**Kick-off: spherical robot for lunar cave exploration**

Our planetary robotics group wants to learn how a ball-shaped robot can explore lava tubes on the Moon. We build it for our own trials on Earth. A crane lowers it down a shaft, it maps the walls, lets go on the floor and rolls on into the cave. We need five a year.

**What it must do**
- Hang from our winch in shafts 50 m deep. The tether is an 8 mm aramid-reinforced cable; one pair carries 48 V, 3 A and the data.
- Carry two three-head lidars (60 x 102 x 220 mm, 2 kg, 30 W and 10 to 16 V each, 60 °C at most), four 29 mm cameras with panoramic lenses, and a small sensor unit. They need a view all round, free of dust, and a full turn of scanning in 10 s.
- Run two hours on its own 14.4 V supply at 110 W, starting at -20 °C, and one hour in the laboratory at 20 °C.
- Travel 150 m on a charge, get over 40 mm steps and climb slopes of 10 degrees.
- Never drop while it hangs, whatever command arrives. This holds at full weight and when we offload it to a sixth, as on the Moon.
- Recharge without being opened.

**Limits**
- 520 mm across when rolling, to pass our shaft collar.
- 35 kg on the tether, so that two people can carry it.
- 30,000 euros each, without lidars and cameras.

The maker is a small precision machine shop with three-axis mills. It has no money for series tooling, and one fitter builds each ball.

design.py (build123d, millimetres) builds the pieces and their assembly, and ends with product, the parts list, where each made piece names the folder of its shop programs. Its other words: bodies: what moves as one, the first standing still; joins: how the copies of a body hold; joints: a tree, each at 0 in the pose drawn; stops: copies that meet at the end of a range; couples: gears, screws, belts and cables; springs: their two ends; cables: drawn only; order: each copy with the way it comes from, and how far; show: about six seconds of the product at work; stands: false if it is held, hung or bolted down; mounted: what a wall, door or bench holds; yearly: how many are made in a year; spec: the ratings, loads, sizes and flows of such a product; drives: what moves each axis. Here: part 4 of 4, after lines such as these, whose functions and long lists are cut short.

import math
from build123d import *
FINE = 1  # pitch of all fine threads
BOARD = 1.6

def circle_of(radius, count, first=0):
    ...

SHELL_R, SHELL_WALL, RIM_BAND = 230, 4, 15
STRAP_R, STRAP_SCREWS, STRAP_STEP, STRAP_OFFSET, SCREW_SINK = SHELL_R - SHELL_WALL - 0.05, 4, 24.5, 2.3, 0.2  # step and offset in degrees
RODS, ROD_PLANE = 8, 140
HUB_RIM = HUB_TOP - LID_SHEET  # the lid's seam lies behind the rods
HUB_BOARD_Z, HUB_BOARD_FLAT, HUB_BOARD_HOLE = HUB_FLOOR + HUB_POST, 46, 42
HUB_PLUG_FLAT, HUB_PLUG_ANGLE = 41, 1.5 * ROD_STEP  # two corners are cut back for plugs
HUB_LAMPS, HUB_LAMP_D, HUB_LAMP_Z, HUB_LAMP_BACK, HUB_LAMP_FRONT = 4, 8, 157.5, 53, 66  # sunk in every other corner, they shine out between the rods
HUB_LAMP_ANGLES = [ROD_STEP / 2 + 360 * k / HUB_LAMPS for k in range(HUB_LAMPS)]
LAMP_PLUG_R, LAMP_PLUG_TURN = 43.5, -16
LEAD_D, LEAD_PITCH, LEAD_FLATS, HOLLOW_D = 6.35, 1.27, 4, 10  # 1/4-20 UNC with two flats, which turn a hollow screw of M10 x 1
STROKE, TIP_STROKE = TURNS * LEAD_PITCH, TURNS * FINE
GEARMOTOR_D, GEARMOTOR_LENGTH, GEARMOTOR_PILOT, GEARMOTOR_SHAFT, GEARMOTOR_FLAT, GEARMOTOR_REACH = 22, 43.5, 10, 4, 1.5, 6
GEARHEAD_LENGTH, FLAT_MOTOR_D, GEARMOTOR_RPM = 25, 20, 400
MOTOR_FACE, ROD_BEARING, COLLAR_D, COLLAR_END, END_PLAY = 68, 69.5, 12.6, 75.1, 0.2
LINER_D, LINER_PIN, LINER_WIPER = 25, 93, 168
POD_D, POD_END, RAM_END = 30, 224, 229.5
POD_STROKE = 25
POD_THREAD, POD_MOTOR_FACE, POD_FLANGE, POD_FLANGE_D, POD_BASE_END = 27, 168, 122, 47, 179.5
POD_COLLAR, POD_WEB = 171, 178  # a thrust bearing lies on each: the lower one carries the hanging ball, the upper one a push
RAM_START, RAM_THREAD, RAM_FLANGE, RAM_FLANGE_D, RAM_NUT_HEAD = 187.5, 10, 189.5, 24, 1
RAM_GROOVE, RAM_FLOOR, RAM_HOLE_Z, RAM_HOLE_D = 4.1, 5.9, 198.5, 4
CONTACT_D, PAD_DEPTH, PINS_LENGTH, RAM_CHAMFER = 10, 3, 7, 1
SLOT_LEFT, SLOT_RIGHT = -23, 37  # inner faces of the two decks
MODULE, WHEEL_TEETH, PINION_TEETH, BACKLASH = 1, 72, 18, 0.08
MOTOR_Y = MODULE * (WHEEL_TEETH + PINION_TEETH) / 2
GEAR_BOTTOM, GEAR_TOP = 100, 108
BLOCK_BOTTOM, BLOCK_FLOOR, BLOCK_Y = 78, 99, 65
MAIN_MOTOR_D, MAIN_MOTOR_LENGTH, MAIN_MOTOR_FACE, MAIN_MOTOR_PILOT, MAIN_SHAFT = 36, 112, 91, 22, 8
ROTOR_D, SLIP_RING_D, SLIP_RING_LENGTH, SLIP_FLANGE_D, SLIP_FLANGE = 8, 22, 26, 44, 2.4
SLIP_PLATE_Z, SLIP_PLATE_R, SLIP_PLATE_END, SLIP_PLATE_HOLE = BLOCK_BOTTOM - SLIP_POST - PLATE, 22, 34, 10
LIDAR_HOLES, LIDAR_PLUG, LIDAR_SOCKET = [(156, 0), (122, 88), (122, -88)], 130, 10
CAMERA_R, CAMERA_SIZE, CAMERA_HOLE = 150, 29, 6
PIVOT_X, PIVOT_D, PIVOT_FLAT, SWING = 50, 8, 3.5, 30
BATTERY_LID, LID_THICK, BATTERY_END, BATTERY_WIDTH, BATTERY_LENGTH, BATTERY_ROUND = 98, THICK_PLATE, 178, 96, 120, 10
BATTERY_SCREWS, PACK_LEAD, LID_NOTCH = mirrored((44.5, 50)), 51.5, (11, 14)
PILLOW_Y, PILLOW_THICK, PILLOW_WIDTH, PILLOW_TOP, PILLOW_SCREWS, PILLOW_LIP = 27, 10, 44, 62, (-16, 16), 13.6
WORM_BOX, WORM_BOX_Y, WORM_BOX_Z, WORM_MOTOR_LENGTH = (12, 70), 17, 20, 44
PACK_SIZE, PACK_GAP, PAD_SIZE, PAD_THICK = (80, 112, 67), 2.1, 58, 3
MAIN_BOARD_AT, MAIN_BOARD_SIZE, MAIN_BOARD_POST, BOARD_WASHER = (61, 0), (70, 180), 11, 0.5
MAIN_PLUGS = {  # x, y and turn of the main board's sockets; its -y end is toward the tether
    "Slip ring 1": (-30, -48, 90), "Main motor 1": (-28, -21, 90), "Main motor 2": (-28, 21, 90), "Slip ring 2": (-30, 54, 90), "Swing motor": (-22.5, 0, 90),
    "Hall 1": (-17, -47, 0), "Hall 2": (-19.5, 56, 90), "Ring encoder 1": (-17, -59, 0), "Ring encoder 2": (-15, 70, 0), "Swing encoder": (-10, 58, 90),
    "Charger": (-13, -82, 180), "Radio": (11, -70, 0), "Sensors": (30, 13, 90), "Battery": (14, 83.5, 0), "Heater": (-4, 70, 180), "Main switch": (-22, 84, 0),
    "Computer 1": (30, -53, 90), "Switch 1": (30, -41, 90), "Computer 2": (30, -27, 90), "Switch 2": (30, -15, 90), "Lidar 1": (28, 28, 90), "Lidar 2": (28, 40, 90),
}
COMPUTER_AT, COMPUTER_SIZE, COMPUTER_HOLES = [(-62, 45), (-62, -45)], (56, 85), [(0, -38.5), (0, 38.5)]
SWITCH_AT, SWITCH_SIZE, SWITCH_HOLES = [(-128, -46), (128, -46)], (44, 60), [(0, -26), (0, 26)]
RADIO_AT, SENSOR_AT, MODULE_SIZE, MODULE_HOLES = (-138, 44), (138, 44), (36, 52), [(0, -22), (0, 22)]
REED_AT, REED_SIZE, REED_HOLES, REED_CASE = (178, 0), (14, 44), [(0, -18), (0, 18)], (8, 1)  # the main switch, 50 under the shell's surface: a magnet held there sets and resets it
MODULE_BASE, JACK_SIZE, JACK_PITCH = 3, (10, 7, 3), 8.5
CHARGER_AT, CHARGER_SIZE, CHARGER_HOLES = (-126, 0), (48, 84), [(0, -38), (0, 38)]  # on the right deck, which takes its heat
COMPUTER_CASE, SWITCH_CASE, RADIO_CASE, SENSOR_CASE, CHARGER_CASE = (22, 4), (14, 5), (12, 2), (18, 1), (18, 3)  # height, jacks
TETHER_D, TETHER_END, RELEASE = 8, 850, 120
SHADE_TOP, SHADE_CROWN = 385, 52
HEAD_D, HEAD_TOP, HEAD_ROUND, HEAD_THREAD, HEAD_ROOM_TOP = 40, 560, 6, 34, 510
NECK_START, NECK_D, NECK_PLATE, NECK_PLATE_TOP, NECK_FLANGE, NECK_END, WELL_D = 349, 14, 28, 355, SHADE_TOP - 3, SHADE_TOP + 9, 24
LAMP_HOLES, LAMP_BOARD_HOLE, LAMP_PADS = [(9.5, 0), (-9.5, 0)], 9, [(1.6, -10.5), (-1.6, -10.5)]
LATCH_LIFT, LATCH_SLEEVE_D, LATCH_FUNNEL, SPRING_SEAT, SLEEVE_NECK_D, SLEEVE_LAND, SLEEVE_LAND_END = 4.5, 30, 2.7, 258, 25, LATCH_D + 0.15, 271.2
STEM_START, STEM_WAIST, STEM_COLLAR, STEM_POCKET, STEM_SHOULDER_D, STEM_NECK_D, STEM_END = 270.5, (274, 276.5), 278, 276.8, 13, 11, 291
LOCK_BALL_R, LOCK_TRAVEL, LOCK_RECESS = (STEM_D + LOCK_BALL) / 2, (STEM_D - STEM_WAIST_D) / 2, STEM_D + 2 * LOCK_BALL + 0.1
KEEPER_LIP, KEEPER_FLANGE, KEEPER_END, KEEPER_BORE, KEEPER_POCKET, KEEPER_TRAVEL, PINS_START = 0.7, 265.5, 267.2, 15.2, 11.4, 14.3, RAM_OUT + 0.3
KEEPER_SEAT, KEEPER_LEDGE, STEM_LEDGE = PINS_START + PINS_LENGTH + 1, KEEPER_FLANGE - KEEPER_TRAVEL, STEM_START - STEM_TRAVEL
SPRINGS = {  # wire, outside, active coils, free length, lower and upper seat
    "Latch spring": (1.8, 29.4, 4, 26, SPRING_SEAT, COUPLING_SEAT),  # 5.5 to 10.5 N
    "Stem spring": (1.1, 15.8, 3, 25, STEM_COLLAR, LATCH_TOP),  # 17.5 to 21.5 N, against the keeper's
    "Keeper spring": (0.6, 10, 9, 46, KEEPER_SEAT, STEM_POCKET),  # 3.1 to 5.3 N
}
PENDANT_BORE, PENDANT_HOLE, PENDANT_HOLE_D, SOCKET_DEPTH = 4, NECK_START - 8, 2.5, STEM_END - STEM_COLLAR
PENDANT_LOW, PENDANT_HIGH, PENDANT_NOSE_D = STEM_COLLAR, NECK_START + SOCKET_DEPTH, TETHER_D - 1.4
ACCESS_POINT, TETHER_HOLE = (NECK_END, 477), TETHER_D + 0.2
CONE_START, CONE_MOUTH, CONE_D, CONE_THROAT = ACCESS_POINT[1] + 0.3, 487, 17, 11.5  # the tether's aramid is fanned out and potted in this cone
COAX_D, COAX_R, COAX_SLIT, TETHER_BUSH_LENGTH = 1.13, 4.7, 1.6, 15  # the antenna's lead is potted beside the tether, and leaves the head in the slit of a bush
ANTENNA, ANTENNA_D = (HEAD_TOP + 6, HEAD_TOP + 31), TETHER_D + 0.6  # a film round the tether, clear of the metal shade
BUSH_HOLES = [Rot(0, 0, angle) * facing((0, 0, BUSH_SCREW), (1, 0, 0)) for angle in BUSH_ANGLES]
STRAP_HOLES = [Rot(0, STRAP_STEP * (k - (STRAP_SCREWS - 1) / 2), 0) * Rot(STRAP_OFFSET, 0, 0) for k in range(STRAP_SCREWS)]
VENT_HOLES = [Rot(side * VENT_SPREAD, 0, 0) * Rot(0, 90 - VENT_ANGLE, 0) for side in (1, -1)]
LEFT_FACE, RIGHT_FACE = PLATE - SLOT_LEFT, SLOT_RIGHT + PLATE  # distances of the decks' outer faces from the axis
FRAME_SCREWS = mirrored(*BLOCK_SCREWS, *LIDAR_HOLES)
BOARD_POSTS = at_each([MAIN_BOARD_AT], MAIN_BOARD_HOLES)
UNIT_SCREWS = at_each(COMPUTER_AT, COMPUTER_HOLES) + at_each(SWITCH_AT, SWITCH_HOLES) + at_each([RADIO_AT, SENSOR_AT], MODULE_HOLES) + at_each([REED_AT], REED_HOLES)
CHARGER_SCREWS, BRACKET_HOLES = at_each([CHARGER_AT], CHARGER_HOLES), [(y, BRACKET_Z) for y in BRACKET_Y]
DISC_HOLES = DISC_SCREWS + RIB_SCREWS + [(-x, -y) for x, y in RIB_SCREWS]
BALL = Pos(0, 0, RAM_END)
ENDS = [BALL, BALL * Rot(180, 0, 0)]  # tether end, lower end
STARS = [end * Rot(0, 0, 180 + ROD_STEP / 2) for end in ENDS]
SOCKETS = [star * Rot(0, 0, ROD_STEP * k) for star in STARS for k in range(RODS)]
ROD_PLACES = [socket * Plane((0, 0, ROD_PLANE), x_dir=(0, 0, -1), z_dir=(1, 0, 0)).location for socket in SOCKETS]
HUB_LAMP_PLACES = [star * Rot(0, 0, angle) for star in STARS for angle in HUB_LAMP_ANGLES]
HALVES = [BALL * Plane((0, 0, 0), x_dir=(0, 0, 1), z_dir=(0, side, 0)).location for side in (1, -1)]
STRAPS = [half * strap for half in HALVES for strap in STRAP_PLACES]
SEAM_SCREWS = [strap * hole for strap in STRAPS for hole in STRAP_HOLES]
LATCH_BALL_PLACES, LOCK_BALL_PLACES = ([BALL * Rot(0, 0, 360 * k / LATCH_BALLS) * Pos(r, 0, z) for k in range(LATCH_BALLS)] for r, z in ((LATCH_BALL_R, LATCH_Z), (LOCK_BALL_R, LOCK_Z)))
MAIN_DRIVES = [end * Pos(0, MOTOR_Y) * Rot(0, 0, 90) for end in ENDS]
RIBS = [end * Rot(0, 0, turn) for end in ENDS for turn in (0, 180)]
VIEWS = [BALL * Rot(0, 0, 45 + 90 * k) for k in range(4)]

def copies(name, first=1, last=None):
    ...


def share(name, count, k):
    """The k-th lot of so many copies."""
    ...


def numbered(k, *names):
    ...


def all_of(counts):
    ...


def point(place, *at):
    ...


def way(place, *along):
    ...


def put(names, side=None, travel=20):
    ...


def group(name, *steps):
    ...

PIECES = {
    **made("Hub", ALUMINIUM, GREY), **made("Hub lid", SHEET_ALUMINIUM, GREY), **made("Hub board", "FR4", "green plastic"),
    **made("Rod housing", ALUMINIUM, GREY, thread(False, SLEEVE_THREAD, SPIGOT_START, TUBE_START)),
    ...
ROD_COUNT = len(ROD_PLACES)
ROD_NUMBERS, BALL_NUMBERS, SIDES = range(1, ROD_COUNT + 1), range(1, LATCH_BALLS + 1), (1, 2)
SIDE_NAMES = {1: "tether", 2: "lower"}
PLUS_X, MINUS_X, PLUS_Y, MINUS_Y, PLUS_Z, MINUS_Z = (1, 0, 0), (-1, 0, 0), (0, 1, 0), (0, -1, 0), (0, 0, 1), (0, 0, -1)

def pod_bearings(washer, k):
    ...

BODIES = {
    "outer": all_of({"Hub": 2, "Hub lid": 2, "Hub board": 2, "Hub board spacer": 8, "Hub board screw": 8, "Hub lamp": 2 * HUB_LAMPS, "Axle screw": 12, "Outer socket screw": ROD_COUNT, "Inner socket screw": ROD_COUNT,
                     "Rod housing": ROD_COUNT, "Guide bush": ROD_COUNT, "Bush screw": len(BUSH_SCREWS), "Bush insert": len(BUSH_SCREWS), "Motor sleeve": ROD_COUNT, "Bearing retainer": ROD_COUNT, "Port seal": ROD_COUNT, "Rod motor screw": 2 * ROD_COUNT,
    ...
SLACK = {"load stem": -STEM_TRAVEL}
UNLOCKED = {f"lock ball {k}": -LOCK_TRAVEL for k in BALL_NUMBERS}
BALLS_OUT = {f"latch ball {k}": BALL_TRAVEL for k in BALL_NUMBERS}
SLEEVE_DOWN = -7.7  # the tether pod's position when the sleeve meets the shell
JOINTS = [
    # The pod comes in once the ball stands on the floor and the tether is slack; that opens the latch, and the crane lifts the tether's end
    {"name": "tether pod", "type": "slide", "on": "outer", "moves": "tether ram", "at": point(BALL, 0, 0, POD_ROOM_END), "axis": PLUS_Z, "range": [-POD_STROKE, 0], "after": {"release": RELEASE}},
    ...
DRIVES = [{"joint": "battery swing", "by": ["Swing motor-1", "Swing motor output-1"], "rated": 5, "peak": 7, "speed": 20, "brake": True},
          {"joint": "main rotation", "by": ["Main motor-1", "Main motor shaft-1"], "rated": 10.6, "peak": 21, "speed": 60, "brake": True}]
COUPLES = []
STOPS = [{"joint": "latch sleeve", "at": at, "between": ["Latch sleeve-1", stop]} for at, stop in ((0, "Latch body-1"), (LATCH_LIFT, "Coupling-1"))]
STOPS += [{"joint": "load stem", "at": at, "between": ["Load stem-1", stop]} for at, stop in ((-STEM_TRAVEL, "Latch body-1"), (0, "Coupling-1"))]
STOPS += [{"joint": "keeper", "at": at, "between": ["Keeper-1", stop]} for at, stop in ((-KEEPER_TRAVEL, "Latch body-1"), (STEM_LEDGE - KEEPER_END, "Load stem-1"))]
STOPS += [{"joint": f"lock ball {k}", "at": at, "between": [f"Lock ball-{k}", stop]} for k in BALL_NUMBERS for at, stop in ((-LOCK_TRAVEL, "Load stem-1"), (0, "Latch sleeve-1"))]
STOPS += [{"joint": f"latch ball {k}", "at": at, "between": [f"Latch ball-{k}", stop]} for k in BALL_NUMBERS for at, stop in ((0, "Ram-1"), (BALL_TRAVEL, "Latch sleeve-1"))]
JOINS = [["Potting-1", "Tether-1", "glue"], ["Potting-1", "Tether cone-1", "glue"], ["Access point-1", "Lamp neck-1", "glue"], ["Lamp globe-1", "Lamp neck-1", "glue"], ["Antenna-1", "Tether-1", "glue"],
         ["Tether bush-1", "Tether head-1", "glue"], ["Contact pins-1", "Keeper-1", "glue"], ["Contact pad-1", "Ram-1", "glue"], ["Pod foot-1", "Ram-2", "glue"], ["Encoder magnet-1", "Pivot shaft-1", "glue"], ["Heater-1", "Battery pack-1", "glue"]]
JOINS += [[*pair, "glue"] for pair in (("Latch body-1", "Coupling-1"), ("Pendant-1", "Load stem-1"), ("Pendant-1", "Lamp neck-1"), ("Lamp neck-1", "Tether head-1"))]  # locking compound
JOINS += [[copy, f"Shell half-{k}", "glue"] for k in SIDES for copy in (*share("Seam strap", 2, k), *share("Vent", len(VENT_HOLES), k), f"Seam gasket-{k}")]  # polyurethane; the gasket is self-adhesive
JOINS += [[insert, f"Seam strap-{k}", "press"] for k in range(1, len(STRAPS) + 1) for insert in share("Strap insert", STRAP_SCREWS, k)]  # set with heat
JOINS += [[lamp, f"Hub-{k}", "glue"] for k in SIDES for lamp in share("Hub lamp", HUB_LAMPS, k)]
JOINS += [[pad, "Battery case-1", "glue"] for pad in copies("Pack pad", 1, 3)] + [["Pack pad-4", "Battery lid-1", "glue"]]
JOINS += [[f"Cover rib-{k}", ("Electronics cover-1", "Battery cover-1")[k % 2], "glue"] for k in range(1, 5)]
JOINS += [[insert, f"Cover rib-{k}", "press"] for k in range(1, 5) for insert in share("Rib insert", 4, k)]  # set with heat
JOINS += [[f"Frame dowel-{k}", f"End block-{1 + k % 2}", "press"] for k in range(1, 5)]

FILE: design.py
for n, rod in zip(ROD_NUMBERS, ROD_PLACES):
    line = {"at": point(rod, 0, 0, LINER_WIPER), "axis": way(rod, 0, 0, 1)}
    BODIES |= {f"tube {n}": numbered(n, "Rod tube", "Tube nut", "Tube key", "Tube liner", "Liner pin", "Wiper", "Collar bearing seat washer"), f"tip {n}": numbered(n, "Tip rod", "Tip nut"),
               f"lead screw {n}": numbered(n, "Lead screw", "Rod motor shaft", "Screw bearing shaft washer"), f"hollow screw {n}": numbered(n, "Hollow screw", "Collar bearing shaft washer")}
    JOINTS += [{"name": f"rod {n}", "type": "slide", "on": "outer", "moves": f"tube {n}", **line, "range": [0, STROKE]},
               {"name": f"tip {n}", "type": "slide", "on": f"tube {n}", "moves": f"tip {n}", **line, "range": [0, TIP_STROKE]},
               {"name": f"lead screw {n}", "type": "hinge", "on": "outer", "moves": f"lead screw {n}", **line},
               {"name": f"hollow screw {n}", "type": "hinge", "on": f"tube {n}", "moves": f"hollow screw {n}", **line}]
    COUPLES += [{"follows": f"lead screw {n}", "drive": f"rod {n}", "ratio": -360 / LEAD_PITCH, "between": numbered(n, "Lead screw", "Tube nut")},
                {"follows": f"hollow screw {n}", "drive": f"lead screw {n}", "ratio": 1, "between": numbered(n, "Hollow screw", "Lead screw")},
                {"follows": f"tip {n}", "drive": f"hollow screw {n}", "ratio": -FINE / 360, "between": numbered(n, "Tip nut", "Hollow screw")}]
    STOPS += [{"joint": f"{joint} {n}", "at": at, "between": numbered(n, *pair)} for joint, stroke in (("rod", STROKE), ("tip", TIP_STROKE))
              for at, pair in ((0, ("Tube nut", "Bearing retainer")), (stroke, ("Tube key", "Guide bush")))]
    DRIVES += [{"joint": f"rod {n}", "by": numbered(n, "Rod motor", "Rod motor shaft"), "rated": 400, "peak": 440, "speed": round(LEAD_PITCH * GEARMOTOR_RPM / 60, 1), "brake": True}]
    JOINS += [[*numbered(n, "Tip nut", "Tip rod"), "glue"], [*numbered(n, "Motor sleeve", "Rod housing"), "glue"]]  # retaining and locking compound
    JOINS += [[*numbered(n, "Liner pin", "Rod tube"), "press"], *[[copy, f"Guide bush-{n}", "press"] for copy in share("Bush insert", len(BUSH_HOLES), n)]]  # the inserts are set with heat
    JOINS += [[f"Port seal-{n}", other, "press"] for other in (f"Rod housing-{n}", f"Shell half-{1 if line['axis'][1] > 0 else 2}")]

for k, star, drive in zip(SIDES, STARS, MAIN_DRIVES):
    side, motor = SIDE_NAMES[k], ROD_COUNT + k
    BODIES |= {f"{side} pod screw": numbered(k, "Pod lead screw", "Pod lock nut") + [f"Rod motor shaft-{motor}", *pod_bearings("shaft washer", k)],
               f"{side} pinion": numbered(k, "Pinion", "Pinion screw", "Main motor shaft")}
    JOINTS += [{"name": f"{side} pod screw", "type": "hinge", "on": "outer", "moves": f"{side} pod screw", "at": point(star, 0, 0, POD_WEB), "axis": way(star, 0, 0, 1)},
               {"name": f"{side} pinion", "type": "hinge", "on": "inner", "moves": f"{side} pinion", "at": point(drive, 0, 0, GEAR_BOTTOM), "axis": PLUS_Z}]
    COUPLES += [{"follows": f"{side} pod screw", "drive": f"{side} pod", "ratio": -360 / FINE, "between": numbered(k, "Pod lead screw", "Ram nut")},
                {"follows": f"{side} pinion", "drive": "main rotation", "ratio": WHEEL_TEETH / PINION_TEETH, "between": numbered(k, "Pinion", "Stub axle")}]
    STOPS += [{"joint": f"{side} pod", "at": at, "between": [f"Ram-{k}", stop]} for at, stop in zip(((-POD_STROKE, 0), (0, POD_STROKE))[k - 1], (f"Ram stop-{2 * k}", f"Pod tube-{k}"))]
    DRIVES += [{"joint": f"{side} pod", "by": numbered(motor, "Rod motor", "Rod motor shaft"), "rated": 490, "peak": 710, "speed": round(FINE * GEARMOTOR_RPM / 60, 1), "brake": True}]
    JOINS += [[f"Pole plug-{k}", f"Pod tube-{k}", "glue"]]  # polyurethane
    JOINS += [[f"Encoder ring-{k}", f"Axle nut-{k}", "glue"], [f"Pivot bearing outer ring-{k}", f"Pillow block-{k}", "press"]]
    JOINS += [[*numbered(k, a, b), "glue"] for a, b in (("Pod base", "Pod tube"), ("Ram nut", "Ram"), ("Pod lock nut", "Pod lead screw"), ("Axle nut", "Stub axle"))]  # locking compound
    JOINS += [join for n in (2 * k - 1, 2 * k) for join in ([f"Ram guide pin-{n}", f"Pod base-{k}", "press"], [*numbered(n, "Ram stop", "Ram guide pin"), "glue"])]
    JOINS += [[ring, f"End block-{k}", "press"] for ring in share("Main bearing outer ring", 2, k)]


def rod_steps(n):
    rod, one = ROD_PLACES[n - 1], lambda *names: numbered(n, *names)
    front, back, side = way(rod, 0, 0, 1), way(rod, 0, 0, -1), way(rod, 1, 0, 0)
    radially = lambda name: [put(copy, way(rod * hole, 0, 0, 1), 10) for copy, hole in zip(share(name, len(BUSH_HOLES), n), BUSH_HOLES)]
    washers = lambda name: one(f"{name} seat washer", f"{name} shaft washer")
    return [group(f"rod {n}", put(one("Motor sleeve")), put(one("Rod motor", "Rod motor shaft"), back, 35), put(washers("Screw bearing"), front), put(one("Lead screw"), front),
                  put(one("Bearing retainer"), front, 110), put(share("Rod motor screw", 2, n), front), put(one("Rod housing"), front, 150),
                  group(f"tip {n}", put(one("Tip rod")), put(one("Tip nut"), back)), group(f"liner {n}", put(one("Tube liner")), put(one("Wiper"), front, 30)),
                  group(f"telescope {n}", put(one("Tube nut")), put(washers("Collar bearing"), front), put(one("Hollow screw"), front), put(f"@tip {n}", front, 90),
                        put(one("Rod tube"), front, 140), put(one("Tube key"), side), put(f"@liner {n}", front, 110), put(one("Liner pin"), side)),
                  put(f"@telescope {n}", front, 140), group(f"bush {n}", put(one("Guide bush")), *radially("Bush insert")), put(f"@bush {n}", front, 120), *radially("Bush screw")),
            put(f"@rod {n}", front, 45)]


def end_steps(k):
    """An end block with its bearings, drive, stub axle and slip ring."""
    out, back, one = way(ENDS[k - 1], 0, 0, 1), way(ENDS[k - 1], 0, 0, -1), lambda *names: numbered(k, *names)
    rings = lambda m: numbered(m, "Main bearing inner ring", "Main bearing outer ring")
    return group(f"end {k}", put(one("End block")), put(rings(2 * k - 1), back), put(one("Bearing spacer"), out), put(rings(2 * k), out), put(copies("Frame dowel", 3 - k) + copies("Frame dowel", 5 - k), PLUS_X),
                 group(f"drive {k}", put(one("Main motor", "Main motor shaft")), put(one("Pinion"), out), put(one("Pinion screw"), way(MAIN_DRIVES[k - 1], 0, 1, 0))),
                 put(f"@drive {k}", back, 40), put(share("Main motor screw", 4, k), out), put(one("Stub axle"), out, 50), put(one("Axle nut"), back), put(one("Encoder ring"), back),
                 group(f"slip ring {k}", put(one("Slip ring plate")), put(one("Encoder read head"), out), put(share("Read head screw", 2, k), out),
                       put(one("Slip ring", "Slip ring rotor"), back), put(share("Slip ring screw", 3, k), back)),
                 put(share("Slip plate spacer", 2, k), back), put(f"@slip ring {k}", back, 90), put(share("Slip plate screw", 2, k), back, 30), put(one("Rotor screw"), way(STARS[k - 1], 1, 0, 0), 6))


def star_steps(k):
    star, motor, rods, one = STARS[k - 1], ROD_COUNT + k, range(RODS * (k - 1) + 1, RODS * k + 1), lambda *names: numbered(k, *names)
    out, back = way(star, 0, 0, 1), way(star, 0, 0, -1)
    lower, upper = zip(pod_bearings("seat washer", k), pod_bearings("shaft washer", k))
    lamps = [put(lamp, way(star * Rot(0, 0, angle), 1, 0, 0)) for lamp, angle in zip(share("Hub lamp", HUB_LAMPS, k), HUB_LAMP_ANGLES)]
    return [group(f"star {k}", put(one("Hub")), *lamps, *[step for n in rods for step in rod_steps(n)], put(share("Outer socket screw", RODS, k), out), put(share("Inner socket screw", RODS, k), back)),
            put(f"@star {k}", out),
            group(f"pod drive {k}", put(one("Pod base")), put(list(lower), back, 60), put(one("Pod lead screw"), back, 105), put(list(upper), out, 45), put(one("Pod lock nut"), out, 40),
                  put(numbered(motor, "Rod motor", "Rod motor shaft"), back, 60), put(share("Pod motor screw", 2, k), out), put(share("Ram guide pin", 2, k), out), put(share("Ram stop", 2, k), out, 40),
                  group(f"ram {k}", put(one("Ram")), put(one("Ram nut"), back), put(("Contact pad-1", "Pod foot-1")[k - 1], out)), put(f"@ram {k}", out, 40)),
            put(f"@pod drive {k}", out, 50), put(share("Axle screw", 6, k), out, 50), put(share("Hub board spacer", 4, k), out, 50), put(one("Hub board"), out, 105),
            put(share("Hub board screw", 4, k), out, 45), put(one("Hub lid"), out, 95), put(one("Pod tube"), out, 95),
            group(f"pole plug {k}", put(one("Pole plug")), put(f"Wiper-{motor}", out)), put(f"@pole plug {k}", out, 40), put(one("Pole seal"), out, 35)]


def shell_steps(k):
    """A half with its vents, straps and gasket goes on from the side."""
    half, straps = HALVES[k - 1], (2 * k - 1, 2 * k)
    inserts = lambda n: [put(insert, way(STRAPS[n - 1] * hole, 0, 0, 1), 8) for insert, hole in zip(share("Strap insert", STRAP_SCREWS, n), STRAP_HOLES)]
    vents = [put(vent, way(half * hole, 0, 0, -1)) for vent, hole in zip(share("Vent", len(VENT_HOLES), k), VENT_HOLES)]
    return [*[group(f"strap {n}", put(f"Seam strap-{n}"), *inserts(n)) for n in straps],
            group(f"shell {k}", put(f"Shell half-{k}"), *vents, put(f"Seam gasket-{k}", way(half, 0, 0, -1)), put([f"@strap {n}" for n in straps], way(half, 0, 0, -1))),
            put(f"@shell {k}", way(half, 0, 0, 1), 250)]


def camera_steps(k, arm, side):
    return [group(f"camera {k}", put(f"Camera-{k}"), put(arm, PLUS_Z), put(share("Camera screw", 2, k), PLUS_Z, 12)), put(f"@camera {k}", side)]


ORDER = [  # each lead is laid and plugged in with the piece that it ends on; the main switch stays off until the shell is closed
    put("Battery deck-1"),
    *[step for k, inward in zip(SIDES, (PLUS_Y, MINUS_Y)) for step in (
        group(f"pillow {k}", put(f"Pillow block-{k}"), put(numbered(k, "Pivot bearing inner ring", "Pivot bearing outer ring"), inward)), put(f"@pillow {k}", PLUS_X))],
    put(copies("Pillow screw", 1, 4), MINUS_X), put(copies("Swing buffer", 1, 2), PLUS_X),
    group("swing drive", put(["Swing motor-1", "Swing motor output-1"]), put("Torque bracket-1", PLUS_Z), put(copies("Gearbox screw", 1, 2), PLUS_Z)),
    put("@swing drive", PLUS_X, 80), put(copies("Bracket screw", 1, 2), PLUS_X), put(copies("Bracket nut", 1, 2), MINUS_X),
    group("cradle", put("Battery lid-1"), put(copies("Cradle arm", 1, 2), MINUS_X), put(copies("Cradle screw", 1, 4), PLUS_X), put("Pack pad-4", PLUS_X)),
    group("pack", put("Battery pack-1"), put("Heater-1", PLUS_Y)),
    group("battery", put("Battery case-1"), put(copies("Pack pad", 1, 3), MINUS_X, 75), put("@pack", MINUS_X, 75), put("@cradle", MINUS_X), put(copies("Battery lid screw", 1, 4), MINUS_X)),
    put("@battery", PLUS_X, 60), put(copies("Pivot shim", 1, 2), PLUS_Z, 8),
    group("pivot", put("Pivot shaft-1"), put("Encoder magnet-1", MINUS_Y)), put("@pivot", MINUS_Y, 75), put(copies("Cradle set screw", 1, 2), MINUS_X, 25),
    put("Swing encoder-1", MINUS_Y), put(copies("Swing encoder screw", 1, 2), MINUS_Y),
    put("Charger-1", PLUS_X), put(copies("Unit screw", len(UNIT_SCREWS) + 1, len(UNIT_SCREWS + CHARGER_SCREWS)), PLUS_X),
    *[step for k in SIDES for step in (end_steps(k), put(f"@end {k}", MINUS_X, 100))],
    *[put([f"Lidar-{k}", *share("Lidar window", 3, k)], MINUS_X, 70) for k in SIDES],
    put(share("Frame screw", len(FRAME_SCREWS), 1), PLUS_X, 12), put("Electronics deck-1", MINUS_X), put(share("Frame screw", len(FRAME_SCREWS), 2), MINUS_X),
    put(copies("Main board spacer", 1, len(BOARD_POSTS)), MINUS_X), put("Main board-1", MINUS_X),
    *[put(copies(name, 1, len(BOARD_POSTS)), MINUS_X) for name in ("Main board washer", "Main board screw")],
    put(all_of({"Computer": 2, "Network switch": 2, "Radio": 1, "Sensor unit": 1, "Main switch": 1}), MINUS_X), put(copies("Unit screw", 1, len(UNIT_SCREWS)), MINUS_X),
    *camera_steps(1, "Short camera arm-1", PLUS_X), *camera_steps(2, "Long camera arm-1", MINUS_X), *camera_steps(3, "Long camera arm-2", MINUS_X), *camera_steps(4, "Short camera arm-2", PLUS_X),
    put(share("Arm screw", 4, 1), PLUS_X), put(share("Arm screw", 4, 2), MINUS_X),
    *[group(f"rib {k}", put(f"Cover rib-{k}"), put(share("Rib insert", 4, k), way(rib, 0, 0, 1))) for k, rib in enumerate(RIBS, 1)],
    group("battery cover", put("Battery cover-1"), put(["@rib 1", "@rib 3"], MINUS_X, 130)), put("@battery cover", PLUS_X, 160),
    group("electronics cover", put("Electronics cover-1"), put(["@rib 2", "@rib 4"], PLUS_X, 130)), put("@electronics cover", MINUS_X, 160),
    *[step for k, out in zip(SIDES, (PLUS_Z, MINUS_Z)) for step in (put(f"End disc-{k}", out), put(share("Disc screw", len(DISC_HOLES), k), out))],
    *[put(f"Lens-{k}", way(view, 1, 0, 0), 45) for k, view in enumerate(VIEWS, 1)],
    *star_steps(1), *star_steps(2),
    *shell_steps(1), *shell_steps(2),
    *[put(f"Seam screw-{k}", way(hole, 0, 0, 1), 10) for k, hole in enumerate(SEAM_SCREWS, 1)],
    *[put(f"Port seal-{n}", way(rod, 0, 0, 1), 50) for n, rod in zip(ROD_NUMBERS, ROD_PLACES)],
    put("Latch body-1", PLUS_Z), group("keeper", put("Keeper-1"), put("Contact pins-1", MINUS_Z)), put("@keeper", PLUS_Z, 40), put("Keeper spring-1", PLUS_Z, 30),
    *[put(f"{name}-{k}", way(place, 1, 0, 0), 8) for name, places in (("Latch ball", LATCH_BALL_PLACES), ("Lock ball", LOCK_BALL_PLACES)) for k, place in zip(BALL_NUMBERS, places)],  # held by grease
    {**put("Latch sleeve-1", PLUS_Z, 55), "aside": {f"Lock ball-{k}": way(place, -LOCK_TRAVEL, 0, 0) for k, place in zip(BALL_NUMBERS, LOCK_BALL_PLACES)}}, put("Latch spring-1", PLUS_Z, 35),
    group("lamp", put("Lamp neck-1"), put("Pendant-1", MINUS_Z), put("Lamp board-1", MINUS_Z, 80), put(copies("Lamp screw", 1, 2), MINUS_Z), put("Lamp globe-1", MINUS_Z, 85)),
    # The pins' lead is fed up through stem, pendant and neck; the coupling turns on alone, and doesn't twist it
    group("hanger", put("Load stem-1"), put("Stem spring-1", PLUS_Z), put("Coupling-1", PLUS_Z, 40), put("@lamp", PLUS_Z)),
    put("@hanger", PLUS_Z, 40), put("Shade-1", PLUS_Z, 310), put("Access point-1", PLUS_Z),
    # The head turns on like a union nut, while tether, antenna lead, cone and access point stand still
    group("cone", put("Tether cone-1"), put("Tether-1", PLUS_Z, 30), {"put": ["Potting-1"], "in_place": "poured"}), put("@cone", PLUS_Z),
    put("Tether head-1", PLUS_Z, TETHER_END - SHADE_TOP), put("Tether bush-1", PLUS_Z, TETHER_END - HEAD_ROOM_TOP),
    put("Antenna-1", PLUS_Z, TETHER_END - HEAD_TOP),  # the film is wrapped on from the side
]


# ---- Cables
# They are laced into looms and tied to decks and spacers, with sleeving at the windows; ties, sleeving and plugs are left out

BEND = 3.3  # radius of a bend, in diameters
BOARD_TOP = -LEFT_FACE - MAIN_BOARD_POST - BOARD
HUB_PLUG_Z = HUB_BOARD_Z + BOARD + 2.2
MOTOR_BACK, RING_BACK = MAIN_MOTOR_FACE - MAIN_MOTOR_LENGTH, SLIP_PLATE_Z - SLIP_FLANGE - SLIP_RING_LENGTH
ROTOR_TOP, PACK_FACE = BLOCK_BOTTOM - 4, BATTERY_LID + LID_THICK + PACK_GAP
LEAD_Z = POD_MOTOR_FACE - GEARMOTOR_LENGTH - 1.2  # leads pass under the pod's motor
COIL_R, COIL_STEPS, COIL_RISE = 12.2, 44, 27  # steps of 30 degrees, round the guide pins
LOOP_R, LOOP_STEPS, LEAD_Y, CORE_Y = 3.6, 16, -0.7, 1.1  # the pins' cores make two turns in the keeper's spring; their lead and the lamp's cores lie side by side in the pendant


def lead(d, body, place, *route):
    """The points of straight runs with round corners, all on one body."""
    corners, through = [(place * Pos(*corner)).position for corner in route], []
    runs = [(b - a).normalized() for a, b in zip(corners, corners[1:])]
    for corner, before, after in zip(corners, runs[:1] + runs, runs + runs[-1:]):
        cut = BEND * d * math.tan(math.radians(before.get_angle(after)) / 2)
        ends = [(corner - before * cut, before), (corner + after * cut, after)] if cut > 0.01 else [(corner, after)]
        through += [[body, [round(v, 2) for v in at], [round(v, 4) for v in along]] for at, along in ends]
    return through


def cable(d, *parts):
    """Between two parts (body, place, corners) the cable hangs free."""
    return {"d": d, "finish": "black rubber", "through": [at for part in parts for at in lead(d, *part)]}


def socket(name):
    u, v, _ = MAIN_PLUGS[name]
    return BOARD_TOP - 5, MAIN_BOARD_AT[0] + u, MAIN_BOARD_AT[1] - v


def jack(at, case, k):
    height, jacks = case
    return -LEFT_FACE - height - JACK_SIZE[2], at[0], at[1] + JACK_PITCH * (k - (jacks + 1) / 2)


def charger_jack(k, straight):
    x, y, z = jack(CHARGER_AT, CHARGER_CASE, k)
    return [(RIGHT_FACE - LEFT_FACE - x + out, y, z) for out in (0, straight)]


def over_deck(level, *route):
    """Along the route, out to that distance from the main axis, across the electronics deck and down into the socket at the route's end."""
    *route, end = route
    return "inner", BALL, *route, (-level, *route[-1][1:]), (-level, *end[1:]), end


def camera_back(x, y):
    return [(x * r / math.sqrt(2), y * r / math.sqrt(2), 0) for r in (CAMERA_R - CAMERA_SIZE / 2, CAMERA_R - 33)]


def around(radius, angle, z):
    return *circle_of(radius, 1, angle)[0], z


CABLES = [
    # Tether, access point, contact pins, lamp and antenna
    cable(5, ("tether end", BALL, (0, 0, CONE_MOUTH), (0, 0, ACCESS_POINT[1]))),
    cable(2.4, ("tether end", BALL, (0, LEAD_Y, ACCESS_POINT[0]), (0, LEAD_Y, PENDANT_LOW))),
    *[cable(1, ("tether end", BALL, (side * 0.55, LEAD_Y, PENDANT_LOW), (side * 0.55, LEAD_Y, STEM_POCKET - 0.2)),
            ("keeper", BALL, *[around(side * LOOP_R, 45 * k, STEM_POCKET - 4 - 6 * k / LOOP_STEPS) for k in range(LOOP_STEPS + 1)]),
            ("keeper", BALL, (side * 1.5, side * 0.5, KEEPER_SEAT), (side * 1.5, side * 0.5, PINS_START + PINS_LENGTH))) for side in (1, -1)],
    *[cable(0.8, ("tether end", BALL, (x / 3.5, CORE_Y, ACCESS_POINT[0]), (x / 3.5, CORE_Y, PENDANT_HOLE - 0.5), (x / 3.5, 6, PENDANT_HOLE - 0.5), (x, -y, PENDANT_HOLE - 0.5), (x, -y, NECK_START - BOARD)))
      for x, y in LAMP_PADS],
    cable(COAX_D, ("tether end", BALL, (COAX_R, 0, ACCESS_POINT[1]), (COAX_R, 0, ANTENNA[0]))),
    # Flat two-core lead from the contact pad: bonded down the ram's bore and groove, then a coil under the ram, which takes the stroke,
    # then down the base's slot to an in-line plug on the slip ring's leads. The coil is drawn stretched, as the ram stands, and its closing up is left out
    cable(0.9, ("tether ram", STARS[0] * Pos(0, 0, POD_STROKE), (4, 0, RAM_END - PAD_DEPTH), (4, 0, RAM_HOLE_Z + 2), (RAM_FLOOR + 0.5, 0, RAM_HOLE_Z - 2), (RAM_FLOOR + 0.5, 0, RAM_FLANGE), (COIL_R - 2, 0, RAM_START - 1)),
          ("outer", STARS[0], *[around(COIL_R, 30 + 30 * k, POD_BASE_END + 3 + COIL_RISE * (1 - k / COIL_STEPS)) for k in range(COIL_STEPS)],
           (0, -COIL_R, POD_BASE_END + 3), (0, -COIL_R, HUB_RIM - 0.5), (0, -POD_D / 2 - 1, HUB_RIM - 5), (2, -POD_D / 2 - 1, LEAD_Z), (2, -2.8, LEAD_Z), (2, -2.8, ROTOR_TOP))),

    # Charger: 48 V from the slip ring, data to a network switch, 16 V to the main board
    cable(2.4, ("inner", BALL, (0, -4, RING_BACK), (0, -4, 23), (24, -26, 23), (26, -42, 39), (56, -42, 39), (66, -70, 8), *charger_jack(1, 9)[::-1])),
    cable(3, over_deck(90, *charger_jack(2, 11), (66, -85, 34), (52, -58, 57.5), (28, -58, 57.5), (-16, -21, 57.5), jack(SWITCH_AT[1], SWITCH_CASE, 1))),
    cable(4, over_deck(58, *charger_jack(3, 15), (72, -85, 44), (54, -58, 63), (28, -58, 63), (-16, -21, 63), socket("Charger"))),
    # Battery and heater; both run through the swing axis, so that they only bend and keep their length
    cable(6, ("battery", BALL, (PACK_FACE, PACK_LEAD - 2, 0), (BATTERY_LID - 3, PACK_LEAD - 2, 0)),
          over_deck(78, (PIVOT_X - 4, PACK_LEAD - 2, 0), (25, PACK_LEAD - 2, 0), (25, PACK_LEAD - 2, -46), (-12, 18, -46), socket("Battery"))),
    cable(2.4, ("battery", BALL, (PACK_FACE, PACK_LEAD + 2.6, 0), (BATTERY_LID - 3, PACK_LEAD + 2.6, 0)),
          over_deck(56, (PIVOT_X - 4, PACK_LEAD + 2.6, 0), (28, PACK_LEAD + 2.6, 0), (28, PACK_LEAD + 10, -65), (-16, 22, -65), socket("Heater"))),
    cable(0.6, ("battery", BALL, *[(PACK_FACE + x, PACK_SIZE[1] / 2 + y, 4) for x, y in (((PACK_SIZE[2] - PAD_SIZE) / 2, 0.35), (-2.5, 0.35), (-2.5, -4), (0, -4))])),
    cable(3, over_deck(56, (WORM_BOX[0] - WORM_MOTOR_LENGTH, 0, 0), socket("Swing motor"))),
    cable(2, over_deck(53, (PIVOT_X, -PILLOW_Y - PILLOW_THICK - 7, 0), (PIVOT_X, -52, 0), (PIVOT_X, -52, 46), (25, -52, 46), (-14, -22, 46), socket("Swing encoder"))),
    # Main switch, radio, sensors and network
    cable(2.4, over_deck(62, socket("Main switch"), jack(REED_AT, REED_CASE, 1))),
    cable(2.4, over_deck(60, socket("Radio"), jack(RADIO_AT, RADIO_CASE, 2))),
    cable(2.4, over_deck(57, socket("Sensors"), jack(SENSOR_AT, SENSOR_CASE, 1))),
    cable(4, over_deck(62, jack(RADIO_AT, RADIO_CASE, 1), jack(SWITCH_AT[0], SWITCH_CASE, 5))),
    cable(4, over_deck(86, jack(SWITCH_AT[0], SWITCH_CASE, 2), jack(SWITCH_AT[1], SWITCH_CASE, 2))),
]
for k, s, star in zip(SIDES, (1, -1), STARS):
    computer, switch = (lambda n: jack(COMPUTER_AT[k - 1], COMPUTER_CASE, n)), (lambda n: jack(SWITCH_AT[k - 1], SWITCH_CASE, n))
    lidar = lambda z: (SLOT_LEFT - LIDAR_SOCKET, -s * LIDAR_PLUG, z)
    CABLES += [
        cable(4, over_deck(60, (0, 3 * s, s * RING_BACK), (0, 3 * s, s * (RING_BACK - 13.4)), socket(f"Slip ring {k}"))),
        cable(4, over_deck(66 + 2 * s, (0, s * (MOTOR_Y - 3), s * MOTOR_BACK), (0, s * (MOTOR_Y - 3), -35 * s), (-16, 20 * s, -35 * s), socket(f"Main motor {k}"))),
        cable(3, over_deck(72 + 2 * s, (-6, s * (MOTOR_Y + 7), s * MOTOR_BACK), (-6, s * (MOTOR_Y + 7), -41 * s), (-17, 21 * s, -41 * s), socket(f"Hall {k}"))),
        cable(2, over_deck(53, (17, 12 * s, 64 * s), (17, 22 * s, 64 * s), (17, 22 * s, 48 * s), socket(f"Ring encoder {k}"))),
        cable(4, over_deck(78 - 12 * (k - 1), socket(f"Lidar {k}"), lidar(4))),
        cable(4, over_deck(58, lidar(-4), switch(4))),
        cable(3.5, over_deck(80 + 2 * s, socket(f"Computer {k}"), computer(4))),
        cable(2.4, over_deck(63, socket(f"Switch {k}"), switch(1 if k == 1 else 5))),
        cable(4, over_deck(70, computer(3), switch(3))),
        cable(3.5, over_deck(68, *camera_back(1, -s), (56, -56 * s, 52 * s), (28, -56 * s, 52 * s), (-14, -21 * s, 52 * s), computer(2))),
        cable(3.5, ("inner", BALL, *camera_back(-1, s), (camera_back(-1, s)[1][0], *computer(1)[1:]), computer(1))),
        # In the hub: two leads from the slip ring's rotor, and a flat cable from the pod's motor
        *[cable(2, ("outer", star, (x, 1, ROTOR_TOP), (x, 1, LEAD_Z), (x, 27, LEAD_Z),
                    *[around(r, HUB_PLUG_ANGLE - 2 * x, z) for r, z in ((HUB_PLUG_FLAT + 7, LEAD_Z), (HUB_PLUG_FLAT + 7, HUB_PLUG_Z), (HUB_PLUG_FLAT, HUB_PLUG_Z))])) for x in (-1.05, 1.05)],
        cable(0.8, ("outer", star, (-1, -4, POD_MOTOR_FACE - GEARMOTOR_LENGTH), (-1, -4, LEAD_Z - 1.5), (-1, -27, LEAD_Z - 1.5),
                    *[around(r, HUB_PLUG_ANGLE + 180, z) for r, z in ((HUB_PLUG_FLAT + 4, LEAD_Z - 1.5), (HUB_PLUG_FLAT + 4, HUB_PLUG_Z), (HUB_PLUG_FLAT, HUB_PLUG_Z))])),
    ]
CABLES += [cable(0.8, ("outer", place, *[around(r, turn, HUB_LAMP_Z) for r, turn in ((HUB_LAMP_BACK, 0), (LAMP_PLUG_R + 6, 0), (LAMP_PLUG_R + 4, LAMP_PLUG_TURN), (LAMP_PLUG_R, LAMP_PLUG_TURN))]))
           for place in HUB_LAMP_PLACES]
CABLES += [cable(0.8, ("outer", place, (MOTOR_FACE - GEARMOTOR_LENGTH, 0, ROD_PLANE), (17.5, 0, ROD_PLANE), (17.5, 0, HUB_PLUG_Z), (HUB_BOARD_HOLE / 2 + 1.5, 0, HUB_PLUG_Z))) for place in SOCKETS]

product = {
    "name": "Spherical lunar cave robot",
    "yearly": 5,
    "stands": False,
    "mounted": ["Tether-1"],  # the crane holds it
    "pieces": PIECES,
    "bodies": BODIES,
    "joins": JOINS,
    "joints": JOINTS,
    "stops": STOPS,
    "couples": COUPLES,
    "springs": [{"copy": f"{name}-1", "from": [low, point(BALL, 0, 0, SPRINGS[name][4])], "to": [high, point(BALL, 0, 0, SPRINGS[name][5])]}
                for name, low, high in (("Latch spring", "latch sleeve", "latch"), ("Stem spring", "tether end", "latch"), ("Keeper spring", "keeper", "tether end"))],
    "drives": DRIVES,
    # Tether: 48 V 3 A, with the data on the same pair. The access point in its head feeds the lamp (14 V 0.3 A) and the antenna.
    #   The pair goes on through the latch's contacts, the ram's coil and four ways of slip ring 1 to the charger, which gives the data to a switch, and 16 V 8 A through a 10 A fuse to the keep-warm rail.
    # Keep-warm rail: from the charger, or else from the battery rail; it feeds the main board's 3.3 V and the pack's heater (0.7 A, fuse 1.5 A), so that a flat or cold ball wakes and warms on the charger.
    #   A transistor passes the charge on to the battery rail only while two comparators find the pack's thermistor between 2 and 43 C and the main switch is on; no program takes part.
    # Battery rail: 14.4 V from the pack through an XT60 plug, a 25 A fuse and two transistors, which the main switch holds on. Off, the pack feeds nothing: so it is wired, stored and shipped.
    #   While the controller is awake, one way of each slip ring takes it (fuse 1.5 A) to a hub's controller, Hall sensors and four lamps (0.3 A), so that a stop loses neither the rods' counts nor the light.
    # Motor rail: 14.4 V, 18 A with every drive at its limit; on only while the controller arms it, the watchdog is content and the radio's run line is high.
    #   The watchdog also resets the controller, which lets go of the arming line (a jumper in the reset line is pulled for programming). The stop cuts the rail: the brakes close, worm and lead screws lock themselves.
    #   Each main motor (2 A) and its brake (0.3 A) hang on a MAX22208 by their Main motor lead; the controller reads the bridges' current and fault outputs, and chops at 3.8 A.
    #   Hall sensors and encoder come back by the Hall lead.
    #   The swing motor (2.7 A at peak) hangs on a DRV8871. The ring encoders (SSI) and the swing encoder (PWM) have leads of their own to the controller.
    #   Each hub board takes up to 4 A (fuse 4 A) through two ways of its slip ring; three are the return, and two an RS-485 bus. No more than two of its nine motors push at once.
    #   Their built-in drivers (1.8 A, fuse 2.5 A) get speed and direction by eight-way flat cables with doubled supply ways, which bring back the Hall pulses.
    #   Rods and lower pod home slowly against their inner stop, the tether pod against its outer one, away from the release.
    # Lidar rail: 14.4 V 4.2 A, and up to 10 A while both start and warm up (fuse 12 A), switched by the controller; each lidar has a supply lead on a 10 A socket, and an Ethernet lead to its switch.
    # Two rails of 5 V 3 A: each feeds a computer with its two USB cameras and a network switch; the first also the radio, the second the sensor unit.
    # 3.3 V 2 A on each board, for controllers and encoders. Asleep, the hubs, the 5 V rails and the encoders' 3.3 V are off: 2 mA are left, for the main controller and its clock.
    # Heat: nearly all of the 110 W stays in the inner structure (11 kJ/K), which warms by up to 35 K an hour. From a cave at -20 C that gives the two hours under the lidars' 60 C;
    #   in a warm room the controller must rest them after one.
    "cables": CABLES,
    "order": ORDER,
    "show": [
        {"light": True, "seconds": 0.3},
        {"move": {"main rotation": 180}, "seconds": 1.2},
        {"move": SLACK, "seconds": 0.1},
        {"move": UNLOCKED, "seconds": 0.1},
        {"move": {"tether pod": SLEEVE_DOWN}, "seconds": 0.2},
        {"move": {"tether pod": SLEEVE_DOWN - LATCH_LIFT, "latch sleeve": LATCH_LIFT}, "seconds": 0.2},
        {"move": BALLS_OUT, "seconds": 0.1},
        {"move": {"release": RELEASE, "keeper": -KEEPER_TRAVEL, "tether pod": -POD_STROKE, "battery swing": SWING}, "seconds": 1},
        {"move": {"main rotation": 270, "battery swing": -SWING, "lower pod": POD_STROKE, **{f"rod {n}": STROKE for n in ROD_NUMBERS}}, "seconds": 1.8},
        {"move": {"main rotation": 360, "battery swing": 0, "lower pod": 0, **{f"rod {n}": 0 for n in ROD_NUMBERS}}, "seconds": 1.4},
    ],
    "spec": {"grams": 26500, "size": [2 * SHELL_R, 2 * SHELL_R, None], "volts": 14.4, "watts": 110, "run_hours": 2, "hot": {"Heater-1": 25}},
}
